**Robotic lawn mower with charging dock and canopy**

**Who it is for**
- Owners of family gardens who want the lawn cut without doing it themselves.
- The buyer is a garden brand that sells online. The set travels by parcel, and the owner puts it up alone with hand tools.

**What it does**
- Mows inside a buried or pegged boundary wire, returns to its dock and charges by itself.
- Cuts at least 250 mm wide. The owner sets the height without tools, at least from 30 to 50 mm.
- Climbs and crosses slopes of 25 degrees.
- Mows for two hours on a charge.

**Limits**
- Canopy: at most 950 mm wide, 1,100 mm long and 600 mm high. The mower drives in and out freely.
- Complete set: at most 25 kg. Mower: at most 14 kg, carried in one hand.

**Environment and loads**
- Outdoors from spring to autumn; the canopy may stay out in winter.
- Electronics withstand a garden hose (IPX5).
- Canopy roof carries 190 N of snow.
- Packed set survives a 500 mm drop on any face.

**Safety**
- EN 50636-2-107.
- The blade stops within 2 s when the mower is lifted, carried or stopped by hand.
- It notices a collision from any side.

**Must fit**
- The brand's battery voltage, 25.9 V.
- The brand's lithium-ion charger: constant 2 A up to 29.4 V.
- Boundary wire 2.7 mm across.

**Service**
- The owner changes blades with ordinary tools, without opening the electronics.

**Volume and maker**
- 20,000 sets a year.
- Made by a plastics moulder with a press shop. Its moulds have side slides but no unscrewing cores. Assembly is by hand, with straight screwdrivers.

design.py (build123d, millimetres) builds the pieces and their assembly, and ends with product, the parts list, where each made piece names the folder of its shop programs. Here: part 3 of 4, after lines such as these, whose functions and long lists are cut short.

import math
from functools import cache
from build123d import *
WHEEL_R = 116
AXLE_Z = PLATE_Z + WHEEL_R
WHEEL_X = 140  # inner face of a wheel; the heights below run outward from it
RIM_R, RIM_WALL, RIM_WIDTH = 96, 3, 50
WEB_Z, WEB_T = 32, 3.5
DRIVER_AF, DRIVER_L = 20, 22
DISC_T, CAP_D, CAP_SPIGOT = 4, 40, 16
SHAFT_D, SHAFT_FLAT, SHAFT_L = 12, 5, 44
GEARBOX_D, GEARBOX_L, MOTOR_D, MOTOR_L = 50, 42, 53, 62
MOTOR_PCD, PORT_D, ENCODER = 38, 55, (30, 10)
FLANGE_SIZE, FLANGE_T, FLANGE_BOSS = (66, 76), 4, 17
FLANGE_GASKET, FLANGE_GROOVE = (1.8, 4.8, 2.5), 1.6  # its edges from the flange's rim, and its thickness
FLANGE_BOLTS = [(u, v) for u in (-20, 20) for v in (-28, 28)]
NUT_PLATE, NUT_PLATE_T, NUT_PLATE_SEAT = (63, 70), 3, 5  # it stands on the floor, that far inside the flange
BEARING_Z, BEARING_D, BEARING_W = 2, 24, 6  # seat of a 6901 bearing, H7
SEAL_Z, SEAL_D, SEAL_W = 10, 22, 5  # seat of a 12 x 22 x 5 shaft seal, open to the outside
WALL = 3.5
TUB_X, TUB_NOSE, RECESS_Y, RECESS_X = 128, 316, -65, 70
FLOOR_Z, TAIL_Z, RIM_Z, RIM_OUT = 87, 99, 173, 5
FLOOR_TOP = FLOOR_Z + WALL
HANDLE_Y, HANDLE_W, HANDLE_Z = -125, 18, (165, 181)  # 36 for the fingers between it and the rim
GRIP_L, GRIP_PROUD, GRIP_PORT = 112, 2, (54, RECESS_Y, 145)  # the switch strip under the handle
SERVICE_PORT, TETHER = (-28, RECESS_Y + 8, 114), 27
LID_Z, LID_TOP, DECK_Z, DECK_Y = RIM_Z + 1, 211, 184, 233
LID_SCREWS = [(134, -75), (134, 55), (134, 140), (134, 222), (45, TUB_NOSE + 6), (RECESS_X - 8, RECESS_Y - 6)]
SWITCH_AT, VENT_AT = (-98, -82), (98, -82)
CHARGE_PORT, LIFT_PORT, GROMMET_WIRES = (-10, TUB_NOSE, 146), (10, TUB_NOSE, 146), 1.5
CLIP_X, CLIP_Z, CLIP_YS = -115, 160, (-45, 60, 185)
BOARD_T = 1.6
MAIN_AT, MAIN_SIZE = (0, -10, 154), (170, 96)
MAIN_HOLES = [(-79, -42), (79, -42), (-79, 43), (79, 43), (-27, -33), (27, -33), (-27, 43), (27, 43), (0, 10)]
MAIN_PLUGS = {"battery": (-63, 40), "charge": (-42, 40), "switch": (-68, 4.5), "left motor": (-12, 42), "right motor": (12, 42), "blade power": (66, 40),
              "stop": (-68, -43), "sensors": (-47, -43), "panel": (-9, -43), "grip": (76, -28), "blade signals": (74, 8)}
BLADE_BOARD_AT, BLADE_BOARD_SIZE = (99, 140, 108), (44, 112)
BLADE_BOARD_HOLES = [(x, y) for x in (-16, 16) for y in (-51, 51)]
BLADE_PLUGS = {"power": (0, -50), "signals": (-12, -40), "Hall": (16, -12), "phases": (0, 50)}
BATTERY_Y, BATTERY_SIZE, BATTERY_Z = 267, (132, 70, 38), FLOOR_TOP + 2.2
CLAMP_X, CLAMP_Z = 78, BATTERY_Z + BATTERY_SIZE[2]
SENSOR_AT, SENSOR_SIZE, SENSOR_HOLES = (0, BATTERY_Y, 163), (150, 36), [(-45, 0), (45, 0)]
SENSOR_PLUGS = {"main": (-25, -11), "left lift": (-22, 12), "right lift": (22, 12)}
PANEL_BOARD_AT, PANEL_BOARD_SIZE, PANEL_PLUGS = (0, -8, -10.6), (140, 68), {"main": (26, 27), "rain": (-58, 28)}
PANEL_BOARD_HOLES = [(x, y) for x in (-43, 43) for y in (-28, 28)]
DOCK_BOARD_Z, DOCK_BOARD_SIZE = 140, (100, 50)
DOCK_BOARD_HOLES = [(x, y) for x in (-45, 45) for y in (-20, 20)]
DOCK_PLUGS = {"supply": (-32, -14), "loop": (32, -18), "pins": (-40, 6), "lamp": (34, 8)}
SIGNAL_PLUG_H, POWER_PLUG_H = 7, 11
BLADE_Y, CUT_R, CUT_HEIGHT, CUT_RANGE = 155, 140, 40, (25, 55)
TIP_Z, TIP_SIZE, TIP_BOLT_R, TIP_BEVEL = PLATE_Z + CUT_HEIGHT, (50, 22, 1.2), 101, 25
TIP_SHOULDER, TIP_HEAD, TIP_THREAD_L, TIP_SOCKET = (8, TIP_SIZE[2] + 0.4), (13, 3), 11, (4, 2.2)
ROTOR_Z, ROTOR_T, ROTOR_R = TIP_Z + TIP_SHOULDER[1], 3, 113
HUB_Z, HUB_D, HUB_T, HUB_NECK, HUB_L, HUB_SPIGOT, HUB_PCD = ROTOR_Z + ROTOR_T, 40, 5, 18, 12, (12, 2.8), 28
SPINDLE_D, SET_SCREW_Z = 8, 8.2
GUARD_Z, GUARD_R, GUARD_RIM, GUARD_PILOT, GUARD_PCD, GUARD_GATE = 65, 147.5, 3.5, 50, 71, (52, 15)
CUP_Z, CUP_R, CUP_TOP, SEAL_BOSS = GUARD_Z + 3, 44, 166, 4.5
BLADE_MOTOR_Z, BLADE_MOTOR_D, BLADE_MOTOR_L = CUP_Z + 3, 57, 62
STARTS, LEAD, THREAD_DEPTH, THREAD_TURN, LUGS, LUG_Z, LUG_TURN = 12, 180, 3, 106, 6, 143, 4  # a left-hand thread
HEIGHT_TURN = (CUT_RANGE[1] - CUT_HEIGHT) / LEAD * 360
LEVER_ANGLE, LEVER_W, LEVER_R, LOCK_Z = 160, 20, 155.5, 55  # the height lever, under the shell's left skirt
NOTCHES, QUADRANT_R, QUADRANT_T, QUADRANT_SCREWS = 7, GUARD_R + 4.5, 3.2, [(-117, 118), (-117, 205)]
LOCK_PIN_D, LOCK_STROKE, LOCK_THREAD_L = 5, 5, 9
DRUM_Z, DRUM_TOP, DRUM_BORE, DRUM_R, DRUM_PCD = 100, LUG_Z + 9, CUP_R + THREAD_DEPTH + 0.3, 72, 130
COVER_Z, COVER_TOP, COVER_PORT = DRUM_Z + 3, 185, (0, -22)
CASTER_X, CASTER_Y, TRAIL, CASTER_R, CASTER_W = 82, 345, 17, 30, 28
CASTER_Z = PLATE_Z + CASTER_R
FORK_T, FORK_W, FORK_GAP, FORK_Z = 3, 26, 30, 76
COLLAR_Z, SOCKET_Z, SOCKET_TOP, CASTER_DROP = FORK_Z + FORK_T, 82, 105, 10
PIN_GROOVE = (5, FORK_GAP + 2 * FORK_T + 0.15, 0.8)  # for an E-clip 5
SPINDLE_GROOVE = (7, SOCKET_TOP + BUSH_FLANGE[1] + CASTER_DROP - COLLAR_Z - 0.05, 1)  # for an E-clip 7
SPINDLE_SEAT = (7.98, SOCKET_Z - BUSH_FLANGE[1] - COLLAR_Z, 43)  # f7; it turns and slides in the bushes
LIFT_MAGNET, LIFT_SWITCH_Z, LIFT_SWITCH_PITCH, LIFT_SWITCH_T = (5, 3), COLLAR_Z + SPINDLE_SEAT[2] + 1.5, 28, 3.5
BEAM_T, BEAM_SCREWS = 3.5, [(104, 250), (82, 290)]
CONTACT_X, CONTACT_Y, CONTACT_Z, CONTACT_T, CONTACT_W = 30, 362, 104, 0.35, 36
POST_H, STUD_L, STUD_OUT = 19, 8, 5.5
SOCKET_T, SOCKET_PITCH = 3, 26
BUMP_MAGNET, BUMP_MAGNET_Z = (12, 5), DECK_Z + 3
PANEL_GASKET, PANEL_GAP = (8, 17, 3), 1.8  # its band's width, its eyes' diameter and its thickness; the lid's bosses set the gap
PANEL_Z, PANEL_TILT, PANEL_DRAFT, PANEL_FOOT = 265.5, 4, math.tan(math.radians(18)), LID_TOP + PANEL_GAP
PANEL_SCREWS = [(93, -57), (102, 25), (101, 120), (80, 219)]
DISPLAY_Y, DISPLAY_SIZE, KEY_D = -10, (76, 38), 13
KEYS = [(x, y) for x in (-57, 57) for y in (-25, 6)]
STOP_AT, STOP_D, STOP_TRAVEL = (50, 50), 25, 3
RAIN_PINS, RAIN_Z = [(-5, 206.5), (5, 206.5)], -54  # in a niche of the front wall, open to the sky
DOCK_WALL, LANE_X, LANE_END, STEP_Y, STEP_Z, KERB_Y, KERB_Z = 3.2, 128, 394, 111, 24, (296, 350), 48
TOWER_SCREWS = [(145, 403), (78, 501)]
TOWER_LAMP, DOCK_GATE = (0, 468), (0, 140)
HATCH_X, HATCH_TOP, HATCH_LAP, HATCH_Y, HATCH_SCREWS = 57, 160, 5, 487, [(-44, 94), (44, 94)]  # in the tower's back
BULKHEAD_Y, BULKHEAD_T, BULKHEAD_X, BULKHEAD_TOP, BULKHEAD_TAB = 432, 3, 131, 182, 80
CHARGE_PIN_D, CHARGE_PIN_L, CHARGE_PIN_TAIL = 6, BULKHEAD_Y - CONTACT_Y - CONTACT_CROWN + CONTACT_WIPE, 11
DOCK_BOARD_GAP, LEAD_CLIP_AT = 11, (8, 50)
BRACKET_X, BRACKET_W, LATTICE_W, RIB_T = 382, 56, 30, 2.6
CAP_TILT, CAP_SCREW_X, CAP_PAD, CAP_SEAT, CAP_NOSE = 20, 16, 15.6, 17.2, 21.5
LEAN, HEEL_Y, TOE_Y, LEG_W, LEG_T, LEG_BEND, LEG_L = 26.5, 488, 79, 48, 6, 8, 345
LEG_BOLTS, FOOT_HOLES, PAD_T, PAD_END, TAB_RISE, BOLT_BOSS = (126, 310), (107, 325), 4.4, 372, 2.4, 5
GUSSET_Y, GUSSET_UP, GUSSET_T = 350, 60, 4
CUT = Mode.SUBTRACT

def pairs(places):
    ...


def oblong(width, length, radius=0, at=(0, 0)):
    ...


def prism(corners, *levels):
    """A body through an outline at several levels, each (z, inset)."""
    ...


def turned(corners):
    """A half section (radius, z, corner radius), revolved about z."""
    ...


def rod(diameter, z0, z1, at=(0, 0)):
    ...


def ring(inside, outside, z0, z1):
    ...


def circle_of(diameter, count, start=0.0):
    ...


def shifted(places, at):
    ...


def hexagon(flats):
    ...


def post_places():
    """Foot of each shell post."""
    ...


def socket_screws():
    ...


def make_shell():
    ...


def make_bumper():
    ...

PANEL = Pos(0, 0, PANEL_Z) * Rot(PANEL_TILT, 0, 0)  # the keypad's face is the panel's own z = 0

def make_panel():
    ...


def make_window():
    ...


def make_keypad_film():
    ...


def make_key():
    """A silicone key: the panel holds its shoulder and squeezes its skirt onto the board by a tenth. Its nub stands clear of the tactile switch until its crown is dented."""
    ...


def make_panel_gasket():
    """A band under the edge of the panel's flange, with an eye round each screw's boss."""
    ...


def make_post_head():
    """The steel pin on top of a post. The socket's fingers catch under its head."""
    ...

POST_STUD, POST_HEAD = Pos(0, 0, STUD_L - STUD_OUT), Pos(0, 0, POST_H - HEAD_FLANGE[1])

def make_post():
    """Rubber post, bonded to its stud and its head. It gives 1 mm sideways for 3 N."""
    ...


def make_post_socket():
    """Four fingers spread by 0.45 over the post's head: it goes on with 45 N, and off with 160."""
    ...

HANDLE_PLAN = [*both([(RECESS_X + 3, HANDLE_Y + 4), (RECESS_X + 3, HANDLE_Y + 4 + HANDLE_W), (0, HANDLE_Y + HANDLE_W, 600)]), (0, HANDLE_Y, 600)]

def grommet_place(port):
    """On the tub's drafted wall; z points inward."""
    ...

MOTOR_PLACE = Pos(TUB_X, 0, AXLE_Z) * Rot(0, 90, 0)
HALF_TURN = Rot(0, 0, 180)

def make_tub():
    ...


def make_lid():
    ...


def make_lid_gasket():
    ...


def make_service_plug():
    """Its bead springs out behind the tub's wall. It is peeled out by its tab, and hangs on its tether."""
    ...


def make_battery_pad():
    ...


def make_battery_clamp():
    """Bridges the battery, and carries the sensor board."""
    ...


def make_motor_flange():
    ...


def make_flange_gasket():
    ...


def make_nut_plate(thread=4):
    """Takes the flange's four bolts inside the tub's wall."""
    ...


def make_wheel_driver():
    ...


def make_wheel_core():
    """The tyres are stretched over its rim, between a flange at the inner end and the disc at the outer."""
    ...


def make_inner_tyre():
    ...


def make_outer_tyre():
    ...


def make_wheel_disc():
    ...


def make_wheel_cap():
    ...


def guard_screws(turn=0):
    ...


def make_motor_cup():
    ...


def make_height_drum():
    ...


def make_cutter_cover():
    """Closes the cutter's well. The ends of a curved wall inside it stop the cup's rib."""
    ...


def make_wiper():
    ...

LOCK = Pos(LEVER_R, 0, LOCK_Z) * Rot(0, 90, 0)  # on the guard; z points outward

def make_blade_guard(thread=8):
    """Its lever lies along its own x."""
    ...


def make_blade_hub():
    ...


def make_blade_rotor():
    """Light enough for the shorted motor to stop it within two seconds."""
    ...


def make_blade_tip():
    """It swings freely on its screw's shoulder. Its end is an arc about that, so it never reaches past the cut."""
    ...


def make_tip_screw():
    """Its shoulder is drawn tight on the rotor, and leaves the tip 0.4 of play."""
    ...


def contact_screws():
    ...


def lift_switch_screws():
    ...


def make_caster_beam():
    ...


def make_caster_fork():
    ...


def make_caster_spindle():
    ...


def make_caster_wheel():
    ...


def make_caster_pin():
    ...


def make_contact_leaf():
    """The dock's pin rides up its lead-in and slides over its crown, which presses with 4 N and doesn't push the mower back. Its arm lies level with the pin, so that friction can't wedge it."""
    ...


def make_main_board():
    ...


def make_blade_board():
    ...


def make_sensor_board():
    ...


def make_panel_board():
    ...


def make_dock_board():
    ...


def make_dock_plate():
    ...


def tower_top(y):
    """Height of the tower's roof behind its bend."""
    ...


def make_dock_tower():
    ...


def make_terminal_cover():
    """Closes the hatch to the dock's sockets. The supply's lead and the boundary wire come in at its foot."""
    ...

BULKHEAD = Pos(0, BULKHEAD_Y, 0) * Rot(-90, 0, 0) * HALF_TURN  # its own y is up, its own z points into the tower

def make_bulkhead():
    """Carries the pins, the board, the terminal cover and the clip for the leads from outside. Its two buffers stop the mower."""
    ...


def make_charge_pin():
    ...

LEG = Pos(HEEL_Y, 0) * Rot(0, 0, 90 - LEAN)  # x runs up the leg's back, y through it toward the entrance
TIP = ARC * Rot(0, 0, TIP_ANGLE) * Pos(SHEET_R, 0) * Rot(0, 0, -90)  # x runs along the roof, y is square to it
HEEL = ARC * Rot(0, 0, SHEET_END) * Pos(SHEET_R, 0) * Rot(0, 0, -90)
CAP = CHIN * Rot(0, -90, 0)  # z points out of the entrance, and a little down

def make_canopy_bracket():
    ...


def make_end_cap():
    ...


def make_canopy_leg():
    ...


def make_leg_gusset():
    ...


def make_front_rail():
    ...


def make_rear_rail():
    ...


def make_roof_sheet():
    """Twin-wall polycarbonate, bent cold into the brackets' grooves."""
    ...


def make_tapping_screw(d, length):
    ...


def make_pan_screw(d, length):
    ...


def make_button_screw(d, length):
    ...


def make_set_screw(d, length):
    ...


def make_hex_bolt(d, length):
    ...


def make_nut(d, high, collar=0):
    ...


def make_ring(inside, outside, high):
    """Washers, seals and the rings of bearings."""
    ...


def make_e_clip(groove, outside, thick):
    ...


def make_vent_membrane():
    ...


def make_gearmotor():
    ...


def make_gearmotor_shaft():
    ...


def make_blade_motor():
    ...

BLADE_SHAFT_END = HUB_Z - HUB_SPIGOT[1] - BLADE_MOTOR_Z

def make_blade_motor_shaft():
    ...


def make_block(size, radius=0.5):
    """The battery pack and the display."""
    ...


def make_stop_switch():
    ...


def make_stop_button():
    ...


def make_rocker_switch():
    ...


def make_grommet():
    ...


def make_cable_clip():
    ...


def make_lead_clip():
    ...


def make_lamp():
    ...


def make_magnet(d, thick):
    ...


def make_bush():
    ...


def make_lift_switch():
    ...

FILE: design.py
def make_grip_switch():
    low, high = HANDLE_Z
    with BuildPart() as strip:
        add(prism(HANDLE_PLAN, (low - GRIP_PROUD, WALL + 1.5), (low, WALL + 0.5), (high - WALL - 2, WALL + 0.5), (high - WALL, WALL + 2.2)))
        add(prism(oblong(GRIP_L, 400), (low - 5, 0), (high, 0)), mode=Mode.INTERSECT)
    return strip.part


def make_index_plunger():
    r, end = LOCK_PIN_D / 2 + 0.03, LOCK_THREAD_L + 6
    with BuildPart() as body:
        add([rod(8, 0, LOCK_THREAD_L), prism(hexagon(10), (LOCK_THREAD_L, 0), (end, 0))])
        add([rod(2 * r, 0, end), rod(6.6, 2, 4 + LOCK_STROKE)], mode=CUT)
    return body.part


def make_index_pin():
    """The plunger's pin, with its collar and its knob."""
    r, end = LOCK_PIN_D / 2, LOCK_THREAD_L + 6
    with BuildPart() as pin:
        add(turned([(0, -LOCK_STROKE), (r - 0.5, -LOCK_STROKE), (r, 0.5 - LOCK_STROKE), (r, 2), (3.2, 2), (3.2, 4), (r, 4), (r, end + 0.2), (5.5, end + 0.2), (5.5, end + 7, 2),
                    (10, end + 9, 1), (10, end + 14, 2), (0, end + 14)]))
    return pin.part


def make_insert():
    with BuildPart() as insert:
        add(ring(4, 5, -6, 0))
    return insert.part


if __name__ == "__main__":
    OVER = Rot(180, 0, 0)
    axles = [MOTOR_PLACE, HALF_TURN * MOTOR_PLACE]
    wheels = [a * Pos(0, 0, WHEEL_X - TUB_X) for a in axles]
    cutter = Pos(0, BLADE_Y, 0)
    tips = [cutter * Rot(0, 0, 90 * k) * Pos(TIP_BOLT_R, 0, TIP_Z) for k in range(4)]
    casters = [Pos(*p) for p in pairs([(CASTER_X, CASTER_Y)])]
    caster_axles = [c * Pos(0, -TRAIL, CASTER_Z) * Rot(0, 90, 0) for c in casters]
    lever = cutter * Rot(0, 0, LEVER_ANGLE)
    posts = [Pos(*p) for p in post_places()]
    SIDE_VIEW = Plane.YZ.location
    sides = [Pos(x, 0, 0) * SIDE_VIEW for x in (BRACKET_X, -BRACKET_X)]
    pad_faces = [LEG * Pos(u, LEG_T + PAD_T + rise) * Rot(-90, 0, 0) for u, rise in zip(LEG_BOLTS, (TAB_RISE, BOLT_BOSS))]
    pins = [Pos(x, BULKHEAD_Y, CONTACT_Z) * Rot(90, 0, 0) for x in (CONTACT_X, -CONTACT_X)]
    stop = PANEL * Pos(*STOP_AT)

    def screwed(places, z, frame=Pos(), turn=Pos()):
        return [frame * Pos(p[0], p[1], z) * turn for p in places]

    screw_35, screw_35_long, screw_29_short, screw_29, screw_29_long = (make_tapping_screw(*size) for size in ((3.5, 13), (3.5, 16), (2.9, 6.5), (2.9, 9.5), (2.9, 13)))
    m4_8, m4_10, m4_16 = (make_button_screw(4, length) for length in (8, 10, 16))
    nut_m3, nut_m4, lock_nut_m5 = make_nut(3, 2.4), make_nut(4, 3.2), make_nut(5, 4.7, 1.5)

    def copies(piece, places):
        return [place * piece for place in places]

    assembly = Compound(children=[
        Pos() * make_dock_plate(),  # Dock plate-1
        Pos() * make_dock_tower(),  # Dock tower-1
        *copies(screw_35, screwed(pairs(TOWER_SCREWS), STEP_Z + 3)),  # Tower screw
        Pos(*TOWER_LAMP, tower_top(TOWER_LAMP[1]) - 7.5) * make_lamp(),  # Charge lamp-1
        BULKHEAD * make_bulkhead(),  # Bulkhead-1
        BULKHEAD * Pos(0, DOCK_BOARD_Z, DOCK_BOARD_GAP) * make_dock_board(),  # Dock board-1
        *copies(screw_29, screwed(shifted(DOCK_BOARD_HOLES, (0, DOCK_BOARD_Z)), DOCK_BOARD_GAP + BOARD_T, BULKHEAD)),  # Dock board screw
        BULKHEAD * Pos(*LEAD_CLIP_AT, DOCK_BOARD_GAP) * make_lead_clip(),  # Lead clip-1
        BULKHEAD * Pos(*LEAD_CLIP_AT, DOCK_BOARD_GAP + 1.6) * screw_29,  # Lead clip screw-1
        *copies(make_charge_pin(), pins),  # Charge pin
        *copies(nut_m4, [p * Pos(0, 0, -BULKHEAD_T) * OVER for p in pins]),  # Charge pin nut
        Pos() * make_terminal_cover(),  # Terminal cover-1
        *copies(screw_29_long, [Pos(x, HATCH_Y + 3, z) * Rot(-90, 0, 0) for x, z in HATCH_SCREWS]),  # Cover screw

        *copies(make_canopy_bracket(), sides),  # Canopy bracket
        *copies(make_canopy_leg(), sides),  # Canopy leg
        *copies(make_leg_gusset(), [s * Pos(0, 0, -GUSSET_T / 2) for s in sides]),  # Leg gusset
        *copies(make_hex_bolt(8, 25), [s * LEG * Pos(u, 0) * Rot(90, 0, 0) for s in sides for u in LEG_BOLTS]),  # Leg bolt
        *copies(make_ring(8.4, 16, 1.6), [s * f for s in sides for f in pad_faces]),  # Leg washer
        *copies(make_nut(8, 6.8), [s * f * Pos(0, 0, 1.6) for s in sides for f in pad_faces]),  # Leg nut
        SIDE_VIEW * make_roof_sheet(),  # Roof sheet-1
        SIDE_VIEW * TIP * make_front_rail(),  # Front rail-1
        SIDE_VIEW * HEEL * make_rear_rail(),  # Rear rail-1
        *copies(make_end_cap(), [s * CAP for s in sides]),  # End cap
        *copies(screw_29_long, [p for s in sides for p in screwed(pairs([(CAP_SCREW_X, 0)]), CAP_SEAT, s * CAP)]),  # End cap screw

        Pos() * make_tub(),  # Tub-1
        Pos(*SWITCH_AT, TAIL_Z) * OVER * make_rocker_switch(),  # Main switch-1
        Pos(*VENT_AT, TAIL_Z + WALL) * make_vent_membrane(),  # Vent membrane-1
        Pos(*SERVICE_PORT) * Rot(90, 0, 0) * make_service_plug(),  # Service plug-1
        *copies(make_grommet(), map(grommet_place, (CHARGE_PORT, LIFT_PORT, GRIP_PORT))),  # Grommet
        Pos() * make_grip_switch(),  # Grip switch-1

        *copies(make_gearmotor(), axles),  # Gearmotor
        *copies(make_gearmotor_shaft(), axles),  # Gearmotor shaft
        *copies(make_motor_flange(), axles),  # Motor flange
        *copies(make_ring(16.2, BEARING_D, BEARING_W), [a * Pos(0, 0, BEARING_Z) for a in axles]),  # Wheel bearing outer
        *copies(make_ring(SHAFT_D, 15.8, BEARING_W), [a * Pos(0, 0, BEARING_Z) for a in axles]),  # Wheel bearing inner
        *copies(make_ring(SHAFT_D, SEAL_D, SEAL_W), [a * Pos(0, 0, SEAL_Z) for a in axles]),  # Wheel shaft seal
        *copies(make_flange_gasket(), [a * Pos(0, 0, (FLANGE_GROOVE - FLANGE_GASKET[2]) / 2) for a in axles]),  # Flange gasket
        *copies(m4_10, [p for a in axles for p in screwed(circle_of(MOTOR_PCD, 4, 45), FLANGE_T, a)]),  # Gearmotor screw
        *copies(m4_16, [p for a in axles for p in screwed(FLANGE_BOLTS, FLANGE_T, a)]),  # Flange bolt
        *copies(make_nut_plate(), [a * Pos(0, 0, -NUT_PLATE_SEAT - NUT_PLATE_T) for a in axles]),  # Nut plate
        *copies(make_wheel_driver(), [a * Pos(0, 0, SHAFT_L - DRIVER_L) for a in axles]),  # Wheel driver
        *copies(make_wheel_core(), wheels),  # Wheel core
        *copies(make_inner_tyre(), wheels),  # Inner tyre
        *copies(make_outer_tyre(), wheels),  # Outer tyre
        *copies(make_ring(5.3, 15, 1.2), [w * Pos(0, 0, WEB_Z + WEB_T) for w in wheels]),  # Wheel washer
        *copies(make_button_screw(5, 16), [w * Pos(0, 0, WEB_Z + WEB_T + 1.2) for w in wheels]),  # Wheel screw
        *copies(make_wheel_disc(), [w * Pos(0, 0, RIM_WIDTH) for w in wheels]),  # Wheel disc
        *copies(make_wheel_cap(), [w * Pos(0, 0, RIM_WIDTH + DISC_T - 1.5) for w in wheels]),  # Wheel cap

        cutter * Pos(0, 0, FLOOR_TOP - 0.2) * make_wiper(),  # Wiper-1
        cutter * make_height_drum(),  # Height drum-1
        cutter * make_cutter_cover(),  # Cutter cover-1
        *copies(screw_35_long, screwed(circle_of(DRUM_PCD, LUGS), COVER_Z + 3, cutter)),  # Drum screw
        cutter * make_motor_cup(),  # Motor cup-1
        cutter * Pos(0, 0, CUP_Z - 4) * make_ring(SPINDLE_D, 16, 4),  # Blade shaft seal-1
        cutter * Pos(0, 0, BLADE_MOTOR_Z) * make_blade_motor(),  # Blade motor-1
        cutter * Pos(0, 0, BLADE_MOTOR_Z) * make_blade_motor_shaft(),  # Blade motor shaft-1
        *copies(m4_8, screwed(circle_of(MOTOR_PCD, 4, 45), CUP_Z, cutter, OVER)),  # Blade motor screw
        lever * make_blade_guard(),  # Blade guard-1
        lever * LOCK * make_index_plunger(),  # Index plunger-1
        lever * LOCK * make_index_pin(),  # Index pin-1
        *copies(screw_35, screwed(guard_screws(), GUARD_Z, lever, OVER)),  # Guard screw
        cutter * Pos(0, 0, HUB_Z) * make_blade_hub(),  # Blade hub-1
        cutter * Pos(8.5, 0, HUB_Z + SET_SCREW_Z) * Rot(0, 90, 0) * make_set_screw(4, 5),  # Hub set screw-1
        cutter * Pos(0, 0, HUB_Z - HUB_SPIGOT[1] - 1) * make_ring(4.3, 12, 1),  # Hub washer-1
        cutter * Pos(0, 0, HUB_Z - HUB_SPIGOT[1] - 1) * OVER * m4_10,  # Hub screw-1
        cutter * Pos(0, 0, ROTOR_Z) * make_blade_rotor(),  # Blade rotor-1
        *copies(m4_8, screwed(circle_of(HUB_PCD, 3, 60), ROTOR_Z, cutter, OVER)),  # Rotor screw
        *copies(make_blade_tip(), tips),  # Blade tip
        *copies(make_tip_screw(), [t * Pos(0, 0, ROTOR_Z - TIP_Z) * OVER for t in tips]),  # Tip screw
        *copies(lock_nut_m5, [t * Pos(0, 0, HUB_Z - TIP_Z) for t in tips]),  # Tip nut

        Pos() * make_caster_beam(),  # Caster beam-1
        *copies(screw_35, screwed(pairs(BEAM_SCREWS) + QUADRANT_SCREWS, FLOOR_Z - BEAM_T, turn=OVER)),  # Beam screw
        *copies(make_bush(), [c * end for c in casters for end in (Pos(0, 0, SOCKET_Z), Pos(0, 0, SOCKET_TOP) * OVER)]),  # Caster bush
        *copies(make_caster_spindle(), [c * Pos(0, 0, COLLAR_Z) for c in casters]),  # Caster spindle
        *copies(make_e_clip(7, 14, 0.9), [c * Pos(0, 0, COLLAR_Z + SPINDLE_GROOVE[1] + 0.05) * Rot(0, 0, -90) for c in casters]),  # Spindle clip
        *copies(make_magnet(*LIFT_MAGNET), [c * Pos(0, 0, COLLAR_Z + SPINDLE_SEAT[2] - LIFT_MAGNET[1]) for c in casters]),  # Lift magnet
        *copies(make_lift_switch(), [c * Pos(0, 0, LIFT_SWITCH_Z) for c in casters]),  # Lift switch
        *copies(screw_29_long, screwed(lift_switch_screws(), LIFT_SWITCH_Z + LIFT_SWITCH_T)),  # Lift switch screw
        *copies(make_caster_fork(), casters),  # Caster fork
        *copies(make_nut(6, 5.2, 1.8), [c * Pos(0, 0, FORK_Z) * OVER for c in casters]),  # Fork nut
        *copies(make_caster_wheel(), caster_axles),  # Caster wheel
        *copies(make_caster_pin(), [a * Pos(0, 0, -FORK_GAP / 2 - FORK_T) for a in caster_axles]),  # Caster pin
        *copies(make_e_clip(5, 11, 0.7), [a * Pos(0, 0, PIN_GROOVE[1] + 0.05 - FORK_GAP / 2 - FORK_T) for a in caster_axles]),  # Pin clip
        *copies(make_contact_leaf(), screwed(pairs([(CONTACT_X, CONTACT_Y)]), FLOOR_Z)),  # Contact leaf
        *copies(screw_29, screwed(contact_screws(), FLOOR_Z + CONTACT_T)),  # Contact screw

        Pos(0, BATTERY_Y, FLOOR_TOP) * make_battery_pad(),  # Battery pad-1
        Pos(0, BATTERY_Y, BATTERY_Z) * make_block(BATTERY_SIZE, 8),  # Battery-1
        Pos(0, BATTERY_Y, CLAMP_Z) * make_battery_clamp(),  # Battery clamp-1
        *copies(screw_29_long, screwed(pairs([(CLAMP_X, BATTERY_Y)]), CLAMP_Z + 3)),  # Clamp screw
        Pos(*SENSOR_AT) * make_sensor_board(),  # Sensor board-1
        *copies(screw_29, screwed(SENSOR_HOLES, BOARD_T, Pos(*SENSOR_AT))),  # Sensor board screw
        Pos(*MAIN_AT) * make_main_board(),  # Main board-1
        *copies(screw_29, screwed(MAIN_HOLES, BOARD_T, Pos(*MAIN_AT))),  # Main board screw
        Pos(*BLADE_BOARD_AT) * make_blade_board(),  # Blade board-1
        *copies(screw_29, screwed(BLADE_BOARD_HOLES, BOARD_T, Pos(*BLADE_BOARD_AT))),  # Blade board screw
        *copies(make_cable_clip(), [Pos(CLIP_X, y, CLIP_Z) for y in CLIP_YS]),  # Cable clip
        *copies(screw_29, [Pos(CLIP_X, y, CLIP_Z + 1.5) for y in CLIP_YS]),  # Clip screw

        Pos(0, 0, RIM_Z - 0.25) * make_lid_gasket(),  # Lid gasket-1
        Pos() * make_lid(),  # Lid-1
        *copies(screw_35, screwed(pairs(LID_SCREWS), LID_Z + 3)),  # Lid screw
        *copies(make_pan_screw(3, 8), screwed(RAIN_PINS, RAIN_Z, PANEL)),  # Rain pin
        *copies(nut_m3, screwed(RAIN_PINS, RAIN_Z - 3, PANEL, OVER)),  # Rain pin nut
        Pos(0, 0, LID_TOP + (PANEL_GAP - PANEL_GASKET[2]) / 2) * make_panel_gasket(),  # Panel gasket-1
        PANEL * make_panel(),  # Panel-1
        *copies(screw_35, screwed(pairs(PANEL_SCREWS), PANEL_FOOT + 3)),  # Panel screw
        PANEL * Pos(0, DISPLAY_Y, -1) * make_window(),  # Window-1
        PANEL * make_keypad_film(),  # Keypad film-1
        *copies(make_key(), screwed(KEYS, 0, PANEL)),  # Key
        PANEL * Pos(*PANEL_BOARD_AT) * make_panel_board(),  # Panel board-1
        PANEL * Pos(0, DISPLAY_Y, PANEL_BOARD_AT[2] + BOARD_T) * make_block((DISPLAY_SIZE[0] + 4, DISPLAY_SIZE[1] + 4, 5.5)),  # Display-1
        *copies(screw_29_short, screwed(PANEL_BOARD_HOLES, 0, PANEL * Pos(*PANEL_BOARD_AT), OVER)),  # Panel board screw
        stop * make_stop_switch(),  # Stop switch-1
        stop * make_stop_button(),  # Stop button-1
        stop * Pos(0, 0, -6) * make_ring(16, 21, 3),  # Stop switch nut-1

        *copies(make_insert(), posts),  # Post insert
        *copies(make_hex_bolt(4, STUD_L), [p * POST_STUD for p in posts]),  # Post stud
        *copies(make_post_head(), [p * POST_HEAD for p in posts]),  # Post head
        *copies(make_post(), posts),  # Post
        *copies(make_post_socket(), [p * Pos(0, 0, POST_H) for p in posts]),  # Post socket
        *copies(screw_35, [Pos(x, y, z - SOCKET_T) * OVER for x, y, z in socket_screws()]),  # Socket screw
        Pos() * make_shell(),  # Shell-1
        Pos(*SENSOR_AT[:2], BUMP_MAGNET_Z) * make_magnet(*BUMP_MAGNET),  # Bump magnet-1
        Pos() * make_bumper(),  # Bumper-1
    ])

    def named(name, last=1, first=1):
        return [f"{name}-{k}" for k in range(first, last + 1)]

    def put(names, way, travel=40):
        return {"put": names, "from": list(way), "travel": travel}

    def made(name, material, finish, **more):
        return name, {"folder": name.lower().replace(" ", "_"), "material": material, "finish": finish, **more}

    def bought(names, what, **more):
        return [(name, {"bought": what, **more}) for name in names.split(", ")]

    def tapped(d, pitch, places, z0, z1, male=False):
        return [{"male": male, "d": d, "pitch": pitch, "from": [*p, z0], "to": [*p, z1]} for p in places]

    def way_of(frame):
        return [round(v, 5) for v in Plane(frame).z_dir]

    def minus(way):
        return [-v for v in way]

    def sealing_screw(names, d, pitch, length, head="button"):
        return bought(names, f"sealing screw M{d} x {length}, {head} head with an O-ring under it, stainless, with locking patch",
                      material="stainless steel 304", finish="stainless steel", threads=tapped(d, pitch, [(0, 0)], 0, -length, True))

    UP, DOWN, AHEAD, BEHIND, RIGHT, LEFT = [0, 0, 1], [0, 0, -1], [0, 1, 0], [0, -1, 0], [1, 0, 0], [-1, 0, 0]
    FACE, CAP_WAY, PAD, OUTWARD = way_of(PANEL), way_of(SIDE_VIEW * CAP), way_of(SIDE_VIEW * pad_faces[0]), way_of(lever * LOCK)
    ENTRANCE, REAR = (way_of(SIDE_VIEW * end * Rot(0, turn, 0)) for end, turn in ((TIP, -90), (HEEL, 90)))
    GLOSS, BLACK, GREY, RUBBER = "#0c0c0d plastic", "#171718 plastic", "#3a3a3c plastic", "black rubber"
    GEARMOTOR = "brushed DC motor 53 mm with two-channel Hall encoder and gear head 64:1, 24 V 40 W, 66 rpm idle, 4.5 N m at 50 rpm"
    BLADE_MOTOR = "brushless motor 57 mm with Hall sensors and two sealed ball bearings, 24 V 60 W, 3000 rpm, 0.066 N m/A"
    STOP_SWITCH = "latching stop switch 16 mm, red mushroom head, 1 NC, 30 V 3 A, IP65"
    INDEX_PLUNGER = "mini index plunger with knob and spring, M8 x 0.75, pin 5, stroke 5, stainless"
    motor_holes = circle_of(MOTOR_PCD, 4, 45)

    pieces = dict([
        made("Shell", "ASA", GLOSS), made("Bumper", "rubber EPDM", "#303032 rubber"), made("Panel", "ASA", GLOSS),
        made("Window", "PC", "clear"), made("Keypad film", "PET", "#26282b plastic"), made("Key", "silicone", "#55585c rubber"), made("Panel gasket", "foam", RUBBER),
        made("Post", "rubber EPDM", RUBBER), made("Post socket", "acetal (POM)", BLACK), made("Post head", "stainless steel 304", "stainless steel"),
        made("Tub", "PC-ABS", BLACK), made("Lid", "PC-ABS", BLACK), made("Lid gasket", "foam", "white rubber"), made("Service plug", "rubber EPDM", RUBBER),
        made("Battery pad", "foam", RUBBER), made("Battery clamp", "PC-ABS V0", BLACK),
        made("Motor flange", "aluminium A380", "aluminium"), made("Flange gasket", "foam", RUBBER), made("Wheel driver", "sintered stainless steel", "stainless steel"),
        made("Nut plate", "galvanised steel DX51D", "zinc steel", threads=tapped(4, 0.7, FLANGE_BOLTS, 0, NUT_PLATE_T)),
        made("Wheel core", "PP-GF30", BLACK), made("Inner tyre", "rubber EPDM", RUBBER), made("Outer tyre", "rubber EPDM", RUBBER),
        made("Wheel disc", "ASA", "#f2560f plastic"), made("Wheel cap", "ASA", GREY),
        made("Motor cup", "PP-GF30", BLACK), made("Height drum", "acetal (POM)", GREY), made("Cutter cover", "PP-GF30", GREY), made("Wiper", "rubber NBR", RUBBER),
        made("Blade guard", "PP-GF30", BLACK, threads=[{"male": False, "d": 8, "pitch": 0.75, "from": [LEVER_R + LOCK_THREAD_L, 0, LOCK_Z], "to": [LEVER_R, 0, LOCK_Z]}]),
        made("Blade hub", "aluminium 6061-T6", "aluminium", threads=tapped(4, 0.7, circle_of(HUB_PCD, 3, 60), 0, HUB_T) + [{"male": False, "d": 4, "pitch": 0.7, "from": [4, 0, SET_SCREW_Z], "to": [HUB_NECK / 2, 0, SET_SCREW_Z]}]),
        made("Blade rotor", "aluminium 5052-H32", "aluminium"), made("Blade tip", "stainless steel 420", "stainless steel"),
        made("Tip screw", "bolt steel 23MnB4", "zinc steel", threads=tapped(5, 0.8, [(0, 0)], -1.2, -TIP_THREAD_L, True)),
        made("Caster beam", "PA6-GF30", BLACK), made("Caster fork", "stainless steel 304", "stainless steel"), made("Caster spindle", "stainless steel 304", "stainless steel"),
        made("Caster wheel", "PA6", BLACK), made("Caster pin", "stainless steel 304", "stainless steel"), made("Contact leaf", "phosphor bronze", "nickel", flexible=True),
        *(made(name, "FR4", "green") for name in ("Main board", "Blade board", "Sensor board", "Panel board", "Dock board")),
        made("Dock plate", "PP", "#222325 plastic"), made("Dock tower", "ASA", BLACK), made("Terminal cover", "ASA", BLACK), made("Bulkhead", "ASA", BLACK), made("Charge pin", "brass C260", "nickel"),
        made("Canopy bracket", "PP-GF30", GLOSS), made("End cap", "PP-GF30", GLOSS), made("Canopy leg", "mild steel S235", "#2a2b2d paint"), made("Leg gusset", "mild steel S235", "#2a2b2d paint"),
        made("Front rail", "aluminium 6063-T6", "aluminium"), made("Rear rail", "aluminium 6063-T6", "aluminium"),

        *bought("Roof sheet", "twin-wall polycarbonate sheet 5 mm, cut to 758 x 953", material="PC", finish="clear", grams=880),
        *bought("Gearmotor", GEARMOTOR, material="steel", finish="black paint", grams=1050, threads=tapped(4, 0.7, motor_holes, 0, -10)),
        *bought("Gearmotor shaft", GEARMOTOR, material="steel", finish="steel", grams=48, threads=tapped(5, 0.8, [(0, 0)], SHAFT_L, SHAFT_L - 14)),
        *bought("Blade motor", BLADE_MOTOR, material="steel", finish="black paint", grams=590, threads=tapped(4, 0.7, motor_holes, 0, 8)),
        *bought("Blade motor shaft", BLADE_MOTOR, material="steel", finish="steel", grams=27, threads=tapped(4, 0.7, [(0, 0)], BLADE_SHAFT_END, BLADE_SHAFT_END + 14)),
        *bought("Battery", "lithium-ion pack 7S2P 18650, 25.9 V 4.4 Ah, with protection board and thermistor", material="PVC", finish="#1f5fbf plastic", grams=720),
        *bought("Display", "graphic LCD module 128 x 64 with backlight, I2C, 3.3 V", material="glass", finish="#7d887c plastic", grams=30),
        *bought("Stop switch", STOP_SWITCH, material="PA6", finish="#e8602c plastic", grams=10, threads=tapped(16, 1, [(0, 0)], 0, -14, True)),
        *bought("Stop button", STOP_SWITCH, material="PA6", finish="#c8102e plastic", grams=4),
        *bought("Stop switch nut", "ring nut M16 x 1", material="PA6", finish=BLACK, grams=1, threads=tapped(16, 1, [(0, 0)], 0, 3)),
        *bought("Main switch", "sealed snap-in rocker switch 21 x 15 with its panel gasket, IP65, 30 V DC 16 A", material="PA6", finish=BLACK, grams=5),
        *bought("Vent membrane", "self-adhesive ePTFE vent 16 mm, passes air and sound, IP67", material="fabric", finish="white plastic", grams=0.1),
        *bought("Lead clip", "nylon P-clip 6.4 mm", material="PA6", finish=BLACK, grams=0.6),
        *bought("Charge lamp", "LED 5", finish="#3d8fe0 plastic"), *bought("Lift magnet", "MAGNET 5x3"), *bought("Bump magnet", "MAGNET 12x5"),
        *bought("Lift switch", "potted Hall switch with two screw holes and a three-core lead, 3.3 V, on over 15 mT, off under 10, IP67", material="PA6", finish=BLACK, grams=4),
        *bought("Grip switch", "sealed pressure-sensitive switch strip with a two-wire lead and end resistor, 112 long, closes at 5 N, IP67", material="rubber EPDM", finish=RUBBER, grams=14),
        *bought("Index plunger", INDEX_PLUNGER, material="stainless steel 304", finish="stainless steel", grams=5, threads=tapped(8, 0.75, [(0, 0)], LOCK_THREAD_L, 0, True)),
        *bought("Index pin", INDEX_PLUNGER, material="stainless steel 304", finish=BLACK, grams=7),
        *bought("Grommet", "rubber grommet for a 9 mm hole, sealing on two wires of 2.2 mm", material="rubber", finish=RUBBER, grams=0.5),
        *bought("Cable clip", "nylon flat-cable clip 9 mm", material="PA6", finish="white plastic", grams=0.4),
        *bought("Wheel shaft seal", "radial shaft seal 12 x 22 x 5 NBR", material="rubber NBR", finish=RUBBER, grams=3),
        *bought("Blade shaft seal", "radial shaft seal 8 x 16 x 4 NBR", material="rubber NBR", finish=RUBBER, grams=2),
        *bought("Hub washer", "wide washer ISO 7093 M4, stainless", material="stainless steel 304", finish="stainless steel", grams=0.8),
        *bought("Wheel washer", "wide washer ISO 7093 M5, stainless", material="stainless steel 304", finish="stainless steel", grams=1.5),
        *sealing_screw("Blade motor screw", 4, 0.7, 8), *sealing_screw("Gearmotor screw", 4, 0.7, 10), *sealing_screw("Flange bolt", 4, 0.7, 16), *sealing_screw("Rain pin", 3, 0.5, 8, "pan"),
        *bought("Wheel bearing outer, Wheel bearing inner", "BEARING 6901"),
        *bought("Caster bush", "flanged polymer plain bearing 8 x 10 x 7.5, dry running", material="acetal (POM)", finish=GREY, grams=0.4),
        *bought("Spindle clip", "DIN6799 7"), *bought("Pin clip", "DIN6799 5"), *bought("Post insert", "INSERT M4x6"),
        *bought("Tower screw, Guard screw, Beam screw, Lid screw, Panel screw, Socket screw", "TAPPING 3.5x13"),
        *bought("Drum screw", "TAPPING 3.5x16"), *bought("Clamp screw, Lift switch screw, Cover screw", "TAPPING 2.9x13"), *bought("End cap screw", "TAPPING 2.9x13", finish="blackened steel"),
        *bought("Dock board screw, Lead clip screw, Contact screw, Sensor board screw, Main board screw, Blade board screw, Clip screw", "TAPPING 2.9x9.5"), *bought("Panel board screw", "TAPPING 2.9x6.5"),
        *bought("Rotor screw", "ISO7380 M4x8"), *bought("Hub screw", "ISO7380 M4x10"), *bought("Wheel screw", "ISO7380 M5x16"), *bought("Hub set screw", "ISO4026 M4x5"),
        *bought("Post stud", "ISO4017 M4x8"), *bought("Leg bolt", "ISO4017 M8x25"),
        *bought("Rain pin nut", "ISO4032 M3"), *bought("Charge pin nut", "ISO4032 M4"), *bought("Leg nut", "ISO4032 M8"), *bought("Fork nut", "ISO7040 M6"),
        *bought("Tip nut", "ISO7040 M5"), *bought("Leg washer", "ISO7089 M8"),
    ])

    def each(counts):
        """'Tub, 4 Post' gives Tub-1 and Post-1 to Post-4."""
        items = [item.partition(" ") if item[0].isdigit() else (1, "", item) for item in counts.split(", ")]
        return [name for count, _, piece in items for name in named(piece, int(count))]

    def nth(names, k):
        return [f"{name}-{k}" for name in names.split(", ")]

    SIDES = ((1, "right", RIGHT), (2, "left", LEFT))
    bodies = {
        "dock": ["Dock plate-1"],
        "chassis": each("Tub, Main switch, Vent membrane, Service plug, 3 Grommet, Grip switch, 2 Gearmotor, 2 Motor flange, 2 Wheel bearing outer, 2 Wheel shaft seal, 2 Flange gasket, "
                        "8 Gearmotor screw, 8 Flange bolt, 2 Nut plate, Wiper, Height drum, Cutter cover, 6 Drum screw, Caster beam, 6 Beam screw, 4 Caster bush, 2 Lift switch, "
                        "4 Lift switch screw, 2 Contact leaf, 2 Contact screw, Battery pad, Battery, Battery clamp, 2 Clamp screw, Sensor board, 2 Sensor board screw, Main board, "
                        "9 Main board screw, Blade board, 4 Blade board screw, 3 Cable clip, 3 Clip screw, Lid gasket, Lid, 12 Lid screw, 2 Rain pin, 2 Rain pin nut, Panel gasket, Panel, "
                        "8 Panel screw, Window, Keypad film, 4 Key, Panel board, Display, 4 Panel board screw, Stop switch, Stop switch nut, "
                        "4 Post insert, 4 Post stud, 4 Post head, 4 Post, 4 Post socket, 8 Socket screw, Shell, Bump magnet, Bumper"),
        **{f"{side} wheel": nth("Gearmotor shaft, Wheel bearing inner, Wheel driver, Wheel core, Inner tyre, Outer tyre, Wheel washer, Wheel screw, Wheel disc, Wheel cap", k) for k, side, _ in SIDES},
        "cutter": each("Motor cup, Blade shaft seal, Blade motor, 4 Blade motor screw, Blade guard, 3 Guard screw, Index plunger"),
        "index pin": ["Index pin-1"],
        "blade": each("Blade motor shaft, Blade hub, Hub set screw, Hub washer, Hub screw, Blade rotor, 3 Rotor screw, 4 Tip screw, 4 Tip nut"),
        **{f"tip {k}": nth("Blade tip", k) for k in range(1, 5)},
        **{f"{side} fork": nth("Caster spindle, Lift magnet, Spindle clip, Caster fork, Fork nut, Caster pin, Pin clip", k) for k, side, _ in SIDES},
        **{f"{side} caster": nth("Caster wheel", k) for k, side, _ in SIDES},
        "stop button": ["Stop button-1"],
    }

    joins = [["Main switch-1", "Tub-1", "snap"], ["Service plug-1", "Tub-1", "press"], *([name, "Tub-1", "press"] for name in named("Grommet", 3)), ["Blade shaft seal-1", "Motor cup-1", "press"],
             ["Window-1", "Panel-1", "glue"], ["Keypad film-1", "Panel-1", "glue"], ["Keypad film-1", "Window-1", "glue"],
             ["Display-1", "Panel board-1", "solder"], ["Bumper-1", "Shell-1", "glue"], ["Bump magnet-1", "Shell-1", "glue"], ["Grip switch-1", "Tub-1", "glue"],
             ["Battery pad-1", "Tub-1", "glue"], ["Charge lamp-1", "Dock tower-1", "glue"], ["Vent membrane-1", "Tub-1", "glue"]]
    # Thread locker on the screws that turn with blade and wheels
    joins += [[name, "Blade hub-1", "glue"] for name in each("3 Rotor screw, Hub set screw")] + [["Hub screw-1", "Blade motor shaft-1", "glue"]]
    for k in (1, 2):
        joins += [[f"{a}-{k}", f"{b}-{k}", how] for a, b, how in (
            ("Wheel bearing outer", "Motor flange", "press"), ("Wheel shaft seal", "Motor flange", "press"), ("Wheel bearing inner", "Gearmotor shaft", "press"),
            ("Inner tyre", "Wheel core", "press"), ("Outer tyre", "Wheel core", "press"), ("Wheel disc", "Wheel core", "snap"), ("Wheel cap", "Wheel disc", "glue"),
            ("Wheel screw", "Gearmotor shaft", "glue"), ("Lift magnet", "Caster spindle", "glue"), ("Leg gusset", "Canopy leg", "weld"))]
    # The knurled inserts are melted in, not pressed cold
    for k in range(1, 5):
        joins += [[f"Post insert-{k}", "Lid-1", "press"], [f"Post-{k}", f"Post stud-{k}", "overmould"], [f"Post-{k}", f"Post head-{k}", "overmould"],
                  [f"Post socket-{k}", f"Post head-{k}", "snap"], [f"Caster bush-{k}", "Caster beam-1", "press"]]

    BACK_OUT, STEER = 340, 20
    joints = [
        {"name": "travel", "type": "turn-slide", "on": "dock", "moves": "chassis", "at": [0, 0, AXLE_Z], "axis": AHEAD, "about": UP,
         "range": {"slide": [-BACK_OUT, 0], "turn": [-STEER, STEER]}, "after": {"travel.slide": -BACK_OUT}, "loose": True},
        *({"name": f"{side} wheel", "type": "hinge", "on": "chassis", "moves": f"{side} wheel", "at": [way[0] * (TUB_X + BEARING_Z), 0, AXLE_Z], "axis": LEFT} for _, side, way in SIDES),
        {"name": "cutting height", "type": "screw", "on": "chassis", "moves": "cutter", "at": [0, BLADE_Y, LUG_Z], "axis": UP, "pitch": -LEAD, "range": [-HEIGHT_TURN, HEIGHT_TURN],
         "after": {"height lock": LOCK_STROKE}, "holds_by": ["Index pin-1", "Caster beam-1"]},
        {"name": "height lock", "type": "slide", "on": "cutter", "moves": "index pin", "at": list((lever * LOCK).position), "axis": OUTWARD, "range": [0, LOCK_STROKE],
         "holds_by": ["Index plunger-1", "Index pin-1"]},
        {"name": "blade", "type": "hinge", "on": "cutter", "moves": "blade", "at": [0, BLADE_Y, BLADE_MOTOR_Z], "axis": DOWN},
        *({"name": f"tip {k}", "type": "hinge", "on": "blade", "moves": f"tip {k}", "at": list(tip.position), "axis": UP} for k, tip in enumerate(tips, 1)),
        # Off the ground, a caster drops on its spindle, and its magnet leaves the lift switch.
        *({"name": f"{side} swivel", "type": "turn-slide", "on": "chassis", "moves": f"{side} fork", "at": [way[0] * CASTER_X, CASTER_Y, SOCKET_Z], "axis": UP,
           "range": {"slide": [-CASTER_DROP, 0], "turn": [-360, 360]}, "after": {"travel.slide": -BACK_OUT}} for _, side, way in SIDES),
        *({"name": f"{side} caster", "type": "hinge", "on": f"{side} fork", "moves": f"{side} caster", "at": [way[0] * CASTER_X, CASTER_Y - TRAIL, CASTER_Z], "axis": LEFT} for _, side, way in SIDES),
        {"name": "stop", "type": "slide", "on": "chassis", "moves": "stop button", "at": list(stop.position), "axis": minus(FACE), "range": [0, STOP_TRAVEL], "holds_by": ["Stop switch-1", "Stop button-1"]},
    ]

    def group(name, *steps):
        return {"group": name, "steps": list(steps)}

    def drive_steps(k, side, out):
        """The seal goes in last, on a sleeve that carries its lip over the shaft's flat."""
        four = (4 * k, 4 * k - 3)
        return [group(f"{side} drive", {"put": nth("Motor flange", k)}, put(nth("Wheel bearing outer, Wheel bearing inner", k), minus(out), 20), put(nth("Flange gasket", k), minus(out), 15),
                      put(nth("Gearmotor, Gearmotor shaft", k), minus(out), 60), put(named("Gearmotor screw", *four), out, 20), put(nth("Wheel shaft seal", k), out)),
                put(nth("Nut plate", k), UP, 100), put([f"@{side} drive"], out, 130), put(named("Flange bolt", *four), out, 25)]

    def caster_steps(k, side, _):
        return [group(f"{side} caster", {"put": nth("Caster fork", k)}, put(nth("Caster spindle", k), UP, 15), put(nth("Lift magnet", k), UP, 10), put(nth("Fork nut", k), DOWN, 55), put(nth("Caster wheel", k), DOWN, 60),
                      put(nth("Caster pin", k), LEFT, 45), put(nth("Pin clip", k), UP, 12)),
                put([f"@{side} caster"], DOWN, 50), put(nth("Spindle clip", k), AHEAD, 15)]

    def wheel_steps(k, side, out):
        return [put(nth("Wheel driver", k), out, 30), group(f"{side} wheel", {"put": nth("Wheel core", k)}, put(nth("Inner tyre", k), out, 55), put(nth("Outer tyre", k), out)),
                put([f"@{side} wheel"], out, 50), *(put(nth(name, k), out) for name in ("Wheel washer", "Wheel screw", "Wheel disc", "Wheel cap"))]

    def row(counts, way, travel=40):
        """One step after the other, all from one side."""
        return [put(each(item), way, travel) for item in counts.split(", ")]

    mower_steps = [
        {"put": ["Tub-1"]}, *row("Main switch, Grip switch", DOWN), put(["Service plug-1", "Grommet-3"], BEHIND, 70), put(each("2 Grommet"), AHEAD, 15), *row("Vent membrane, Wiper", UP, 100),
        group("cutter", {"put": ["Motor cup-1"]}, put(["Blade shaft seal-1"], DOWN, 15), put(each("Blade motor, Blade motor shaft"), UP, 130), put(each("4 Blade motor screw"), DOWN, 30),
              {**put(["Height drum-1"], DOWN, 110), "lead": -LEAD, "at": [0, BLADE_Y, 0]}, put(["Blade hub-1"], DOWN, 20), put(["Hub set screw-1"], RIGHT, 20), *row("Hub washer, Hub screw", DOWN, 20)),
        put(["@cutter"], UP, 140), *row("Cutter cover, 6 Drum screw", UP, 100),
        *(step for side in SIDES for step in drive_steps(*side)),
        group("beam", {"put": ["Caster beam-1"]}, put(["Caster bush-1", "Caster bush-3"], DOWN, 15), put(["Caster bush-2", "Caster bush-4"], UP, 30), *row("2 Contact leaf, 2 Contact screw", UP)),
        put(["@beam"], DOWN, 90), put(each("6 Beam screw"), DOWN, 90), *(step for side in SIDES for step in caster_steps(*side)), *row("2 Lift switch, 4 Lift switch screw", UP, 60),
        *row("Blade guard, 3 Guard screw", DOWN, 70), put(each("Index plunger, Index pin"), OUTWARD, 25),
        group("rotor", {"put": ["Blade rotor-1"]}, *row("4 Blade tip, 4 Tip screw", DOWN, 20), put(each("4 Tip nut"), UP, 20)), put(["@rotor"], DOWN), put(each("3 Rotor screw"), DOWN),
        *row("Battery pad, Battery, Battery clamp, 2 Clamp screw, Sensor board, 2 Sensor board screw, Blade board, 4 Blade board screw, Main board, 9 Main board screw, "
             "3 Cable clip, 3 Clip screw, Lid gasket", UP, 100),
        group("panel", {"put": ["Panel-1"]}, *row("Window, Keypad film", FACE, 20), put(each("Stop switch, Stop button, 2 Rain pin"), FACE, 45), *row("Stop switch nut, 2 Rain pin nut, 4 Key", minus(FACE), 80),
              group("display", {"put": ["Panel board-1"]}, put(["Display-1"], FACE, 15)), put(["@display"], minus(FACE), 80), put(each("4 Panel board screw"), minus(FACE), 80)),
        *(group(f"post {k}", {"put": nth("Post stud", k)}, put(nth("Post", k), UP), put(nth("Post head", k), UP, 10)) for k in range(1, 5)),
        group("lid", {"put": ["Lid-1"]}, *row("4 Post insert, Panel gasket", UP), put(["@panel"], UP), put(each("8 Panel screw"), UP, 60), put([f"@post {k}" for k in range(1, 5)], UP, 20)),
        put(["@lid"], UP, 60), put(each("12 Lid screw"), UP, 50),
        *(step for side in SIDES for step in wheel_steps(*side)),
        group("shell", {"put": ["Shell-1"]}, put(["Bumper-1"], UP, 200), *row("Bump magnet, 4 Post socket, 8 Socket screw", DOWN, 180)), put(["@shell"], UP, 200),
    ]
    order = [
        {"put": ["Dock plate-1"]},
        group("contacts", {"put": ["Bulkhead-1"]}, put(each("2 Charge pin"), BEHIND, 20), *row("2 Charge pin nut, Dock board, 4 Dock board screw, Lead clip, Lead clip screw", AHEAD, 20)),
        put(["@contacts"], UP, 20),
        group("tower", {"put": ["Dock tower-1"]}, put(["Charge lamp-1"], DOWN, 170)), put(["@tower"], UP, 200), put(each("4 Tower screw"), UP, 200), *row("Terminal cover, 2 Cover screw", AHEAD),
        group("mower", *mower_steps), put(["@mower"], BEHIND, 650),
        *(group(f"{side} leg", {"put": nth("Canopy leg", k)}, put(nth("Leg gusset", k), UP, 30)) for k, side, _ in SIDES),
        group("canopy", {"put": ["Roof sheet-1"]}, put(["Front rail-1"], ENTRANCE), put(["Rear rail-1"], REAR),
              put(["Canopy bracket-1"], RIGHT), put(["Canopy bracket-2"], LEFT), *row("2 End cap, 4 End cap screw", CAP_WAY),
              {"put": ["@right leg"], "path": [[80, 0, 0]]}, {"put": ["@left leg"], "path": [[-80, 0, 0]]}, put(each("4 Leg bolt"), minus(PAD)), *row("4 Leg washer, 4 Leg nut", PAD, 15)),
        put(["@canopy"], UP, 300),
    ]

    RED, WHITE = "red rubber", "white rubber"
    PAIR, FLAT = (RED, RUBBER), (WHITE,) * 8

    def lead(d, cores, start, *points, end=DOWN, body="chassis", beside=RIGHT):
        """Wires side by side, which leave the first point along start and reach the last along end. A point may name its own body first."""
        owners = [p[0] if isinstance(p[0], str) else body for p in points]
        places = [Vector(*p[-3:]) for p in points]
        ways = [start, *(((b - a).normalized() + (c - b).normalized()).normalized() for a, b, c in zip(places, places[1:], places[2:])), end]
        shifts = [Vector(beside) * (d * (k - (len(cores) - 1) / 2)) for k in range(len(cores))]
        return [{"d": d, "finish": finish, "through": [[o, [round(v, 2) for v in p + shift], [round(v, 3) for v in w]] for o, p, w in zip(owners, places, ways)]}
                for finish, shift in zip(cores, shifts)]

    def plug(frame, at, height):
        return tuple((frame * Pos(*at, height)).position)

    def plugs(frame, places, heavy=()):
        return {name: plug(frame, at, BOARD_T + (POWER_PLUG_H if name in heavy else SIGNAL_PLUG_H)) for name, at in places.items()}

    def through(port, side):
        """Three points on a wire's way in through a grommet."""
        x, y, z = port
        return [(x + side * GROMMET_WIRES, y + math.copysign(1, y) * out, z) for out in (7, 2, -6)]

    main = plugs(Pos(*MAIN_AT), MAIN_PLUGS, ("battery", "charge", "switch", "left motor", "right motor", "blade power"))
    driver, sensor = plugs(Pos(*BLADE_BOARD_AT), BLADE_PLUGS, ("power", "phases")), plugs(Pos(*SENSOR_AT), SENSOR_PLUGS)
    keypad = {name: plug(PANEL * Pos(*PANEL_BOARD_AT), at, -SIGNAL_PLUG_H) for name, at in PANEL_PLUGS.items()}
    station = plugs(BULKHEAD * Pos(0, DOCK_BOARD_Z, DOCK_BOARD_GAP), DOCK_PLUGS)
    port_y, motor_top, motor_back, clip_x = BLADE_Y + COVER_PORT[1], BLADE_MOTOR_Z + BLADE_MOTOR_L, TUB_X - GEARBOX_L - MOTOR_L, CLIP_X + 10.5

    # Supply rails
    #   BAT   25.9 V from the pack: 1.9 A on average when mowing (blade 1.1, wheels 2 x 0.3, logic 0.2), which gives 2 h and a reserve; 6.1 A at the motors' rated torque, 12 A at their peak.
    #         It passes a 15 A blade fuse and the 16 A main switch, each pole on two plug pins and two wires. No two plugs on a board are alike, but for left and right.
    #   CHARGE  29.4 V, 2 A from the contacts, through a diode and a transistor that the processor shuts below 0 C, above 45 C (the pack's thermistor) and when the pack is full
    #   VMOT  BAT behind a 16 A relay. The stop switch feeds its coil and the blade driver's RUN: pressing it cuts all three motors and shorts the blade's, without the processor.
    #         The brake's current stays in the windings and the three low switches; a capacitor holds their gates up when the supply is gone, and a suppressor diode clamps VMOT.
    #   3V3   0.5 A from a step-down converter: processor, radio, tilt sensor, encoders, sensor board, lift switches, panel board and display
    #   12V   35 mA from a regulator on the blade board: its controller, the gates and the blade motor's Hall sensors
    # Motors, sensors and their cables
    #   wheel motors  1.7 A rated, limited to 3.5 A by one DRV8874 each, which reports the current and brakes by shorting; 2 x 0.75 mm2, and four cores for the encoder
    #   blade motor   2.7 A rated, 5 A peak, an MC33035 and six transistors on the blade board; 3 x 0.5 mm2 and a five-core Hall lead, looped in the cup for the height's travel
    #   sensor board  boundary coils, the bump sensor under the shell's magnet, and the two lift switches' three-core leads: flat eight-core cable under three clips
    #   grip switch   two wires to an analogue input; keys, display and rain pins: six cores
    #   The blade stops when a caster drops, the handle is gripped, the shell shifts or is off, a wheel stalls, the mower tilts, or the loop's code is lost.
    #   dock: 29.4 V from its mains adapter at a barrel socket, fused at 4 A; it feeds the lamp and the boundary loop's coded pulses, and the pins only while the mower stands at them.
    #         The adapter is a charger for seven lithium-ion cells, which sets the charge current: a constant 2 A up to 29.4 V, then a constant voltage.
    #         Adapter and boundary wire belong to the site and are left out; their leads come in under the terminal cover and through the lead clip
    leads = [
        lead(2.2, (RED, RED, WHITE, RUBBER, RUBBER), BEHIND, (-50, BATTERY_Y - BATTERY_SIZE[1] / 2, 118), (-62, 213, 123), (-78, 150, 148), (-76, 90, 178), (-68, 56, 190), (-63, 35, 183), main["battery"]),
        lead(2, (RED,) * 4, UP, (*SWITCH_AT, TAIL_Z + 17), (-97, -78, 135), (-93, -62, 156), (-89, -45, 176), (-78, -24, 187), (-69, -8, 180), main["switch"]),
        *(lead(2.2, PAIR, minus(way), (way[0] * motor_back, 20, AXLE_Z + 6), (way[0] * 14, 28, 132), (way[0] * 14, 45, 145), (way[0] * 14, 51, 166), (way[0] * 14, 44, 183), (way[0] * 13, 33, 179), main[f"{side} motor"],
               beside=(0.7 * way[0], 0, 0.7)) for _, side, way in SIDES),
        *(lead(2.6, [WHITE], AHEAD, (way[0] * (motor_back - ENCODER[1] / 2), ENCODER[0] / 2, AXLE_Z), (way[0] * 12, 34, 125), (way[0] * 8, 48, 143), (way[0] * 8, 53, 167), (way[0] * 8, 44, 185), (way[0] * 10, 33, 179),
               main[f"{side} motor"]) for _, side, way in SIDES),
        lead(2.4, PAIR, UP, main["blade power"], (68, 35, 181), (80, 56, 181), (94, 78, 152), (99, 88, 136), driver["power"]),
        lead(1.2, FLAT[:4], UP, main["blade signals"], (78, 4, 180), (100, 45, 186), (92, 92, 160), (87, 99, 132), driver["signals"]),
        lead(3.6, [RUBBER], UP, driver["phases"], (97, 184, 160), (78, 158, 188), (45, port_y + 7, 197), (17, port_y + 2.4, 198), (1, port_y + 2.4, 183),
             ("cutter", 3, 146, 163), ("cutter", 6, 166, 154), ("cutter", -7, 179, 145), ("cutter", -23, 168, motor_top), end=(-0.5, -0.7, -0.5)),
        lead(3.2, [WHITE], UP, driver["Hall"], (108, 130, 160), (80, 134, 188), (45, port_y + 1, 197), (17, port_y - 2.2, 198), (1, port_y - 2.2, 183),
             ("cutter", 9, 134, 165), ("cutter", 24, 149, 152), ("cutter", 22, 171, 143), ("cutter", 4, 178, motor_top), end=(-0.87, 0, -0.5)),
        lead(1.1, FLAT, UP, main["sensors"], (-51, -53, 177), (-72, -55, 186), (-92, -74, 180), (-103, -73, 166), (clip_x, -60, CLIP_Z), *((clip_x, y + step, CLIP_Z - 0.8) for y in CLIP_YS for step in (-5, 5)),
             (clip_x + 1, 202, CLIP_Z), (-64, 228, 172), (-29, 249, 177), sensor["main"]),
        lead(1.2, FLAT[:6], UP, main["panel"], (-9, -48, 181), (-9, -10, 192), (-5, 34, 196), (-3, 45, 211), (8, 38, 224), (26, 23, 234), keypad["main"], end=FACE),
        lead(1.6, (RED, RED), UP, main["stop"], (-64, -48, 178), (-32, -10, 195), (-8, 46, 194), (4, 52, 208), (18, 53, 218), (42, 53, 222), plug(stop, (0, 0), -32), end=FACE, beside=(0.7, -0.7, 0)),
        *(lead(1.2, [WHITE], minus(FACE), keypad["rain"], *(plug(PANEL, at, z) for at, z in (((-55 + x / 6, 34), -32), ((x - 28, 120), -47), ((x, y - 22), RAIN_Z - 6.5), ((x, y), RAIN_Z - 6.5))), end=AHEAD)
          for x, y in RAIN_PINS),
        *(lead(2.2, [finish], UP, (x, y, FLOOR_Z + 3), (0.8 * x, y - 3, 112), (0.2 * x - 10, TUB_NOSE + 22, 139), *through(CHARGE_PORT, x / CONTACT_X), (x / 20 - 14, 301 + x / 40, 146), (-30, 295 + x / 20, 146),
               (-68, 292 + x / 20, 145), (-99 - x / 20, 262, 142), (-96 - x / 20, 190, 146), (-88 - x / 20, 110, 148), (-56 - x / 20, 72, 160), (-44 - x / 20, 52, 181), (-42 - x / 20, 35, 181), main["charge"])
          for (x, y), finish in zip(contact_screws(), PAIR)),
        *(lead(2.2, [RUBBER], BEHIND, (s * CASTER_X, CASTER_Y - 5.5, LIFT_SWITCH_Z + LIFT_SWITCH_T / 2), (s * 72, 330, 130), (10 + s * 32, 337, 149), (10 + s * 8, 332, 148), *through(LIFT_PORT, s),
               (6 + s * 9, 300, 153), (s * 20, 296, 168), (s * 22, 287, 178), sensor[f"{side} lift"]) for _, side, (s, *_) in SIDES),
        *(lead(2.2, [finish], DOWN, (GRIP_PORT[0] + s * GROMMET_WIRES - 1, HANDLE_Y + 12, HANDLE_Z[0] - GRIP_PROUD), (GRIP_PORT[0] + s * GROMMET_WIRES, -105, 149), *through(GRIP_PORT, s),
               (61 + s, -46 - s, 145), (80, -40 - 1.5 * s, 145), (93, -38 - 1.5 * s, 158), (87, -38 - 1.5 * s, 177), (77, -38 - s, 175), main["grip"]) for s, finish in zip((1, -1), PAIR)),
        *(lead(2.2, [finish], AHEAD, station["pins"], (38, 464, 138), (0.8 * x + 8, 467, 116), (x, 455, CONTACT_Z), (x, BULKHEAD_Y + CHARGE_PIN_TAIL, CONTACT_Z), end=BEHIND, body="dock")
          for x, finish in zip((CONTACT_X, -CONTACT_X), PAIR)),
        lead(1.4, PAIR, AHEAD, station["lamp"], (-33, 468, 144), (-25, 476, 126), (-8, 476, 124), (0, 470, 142), (*TOWER_LAMP, tower_top(TOWER_LAMP[1]) - 11.5), end=UP, body="dock", beside=(0.7, -0.7, 0)),
    ]
    cables = [wire for wires in leads for wire in wires]

    def drive(distance, heading, swivels, blade):
        """Where the wheels stand when the mower has gone that far and turned by heading."""
        aside = math.radians(heading)
        wheels = {f"{side} wheel": math.degrees((distance + way[0] * aside * (WHEEL_X + RIM_WIDTH / 2)) / WHEEL_R) for _, side, way in SIDES}
        rollers = {f"{side} caster": math.degrees((aside * CASTER_Y - distance) / CASTER_R) for _, side, _ in SIDES}
        return {"travel.slide": distance, "travel.turn": heading, **wheels, **rollers, "right swivel.turn": swivels[0], "left swivel.turn": swivels[1], "blade": blade}
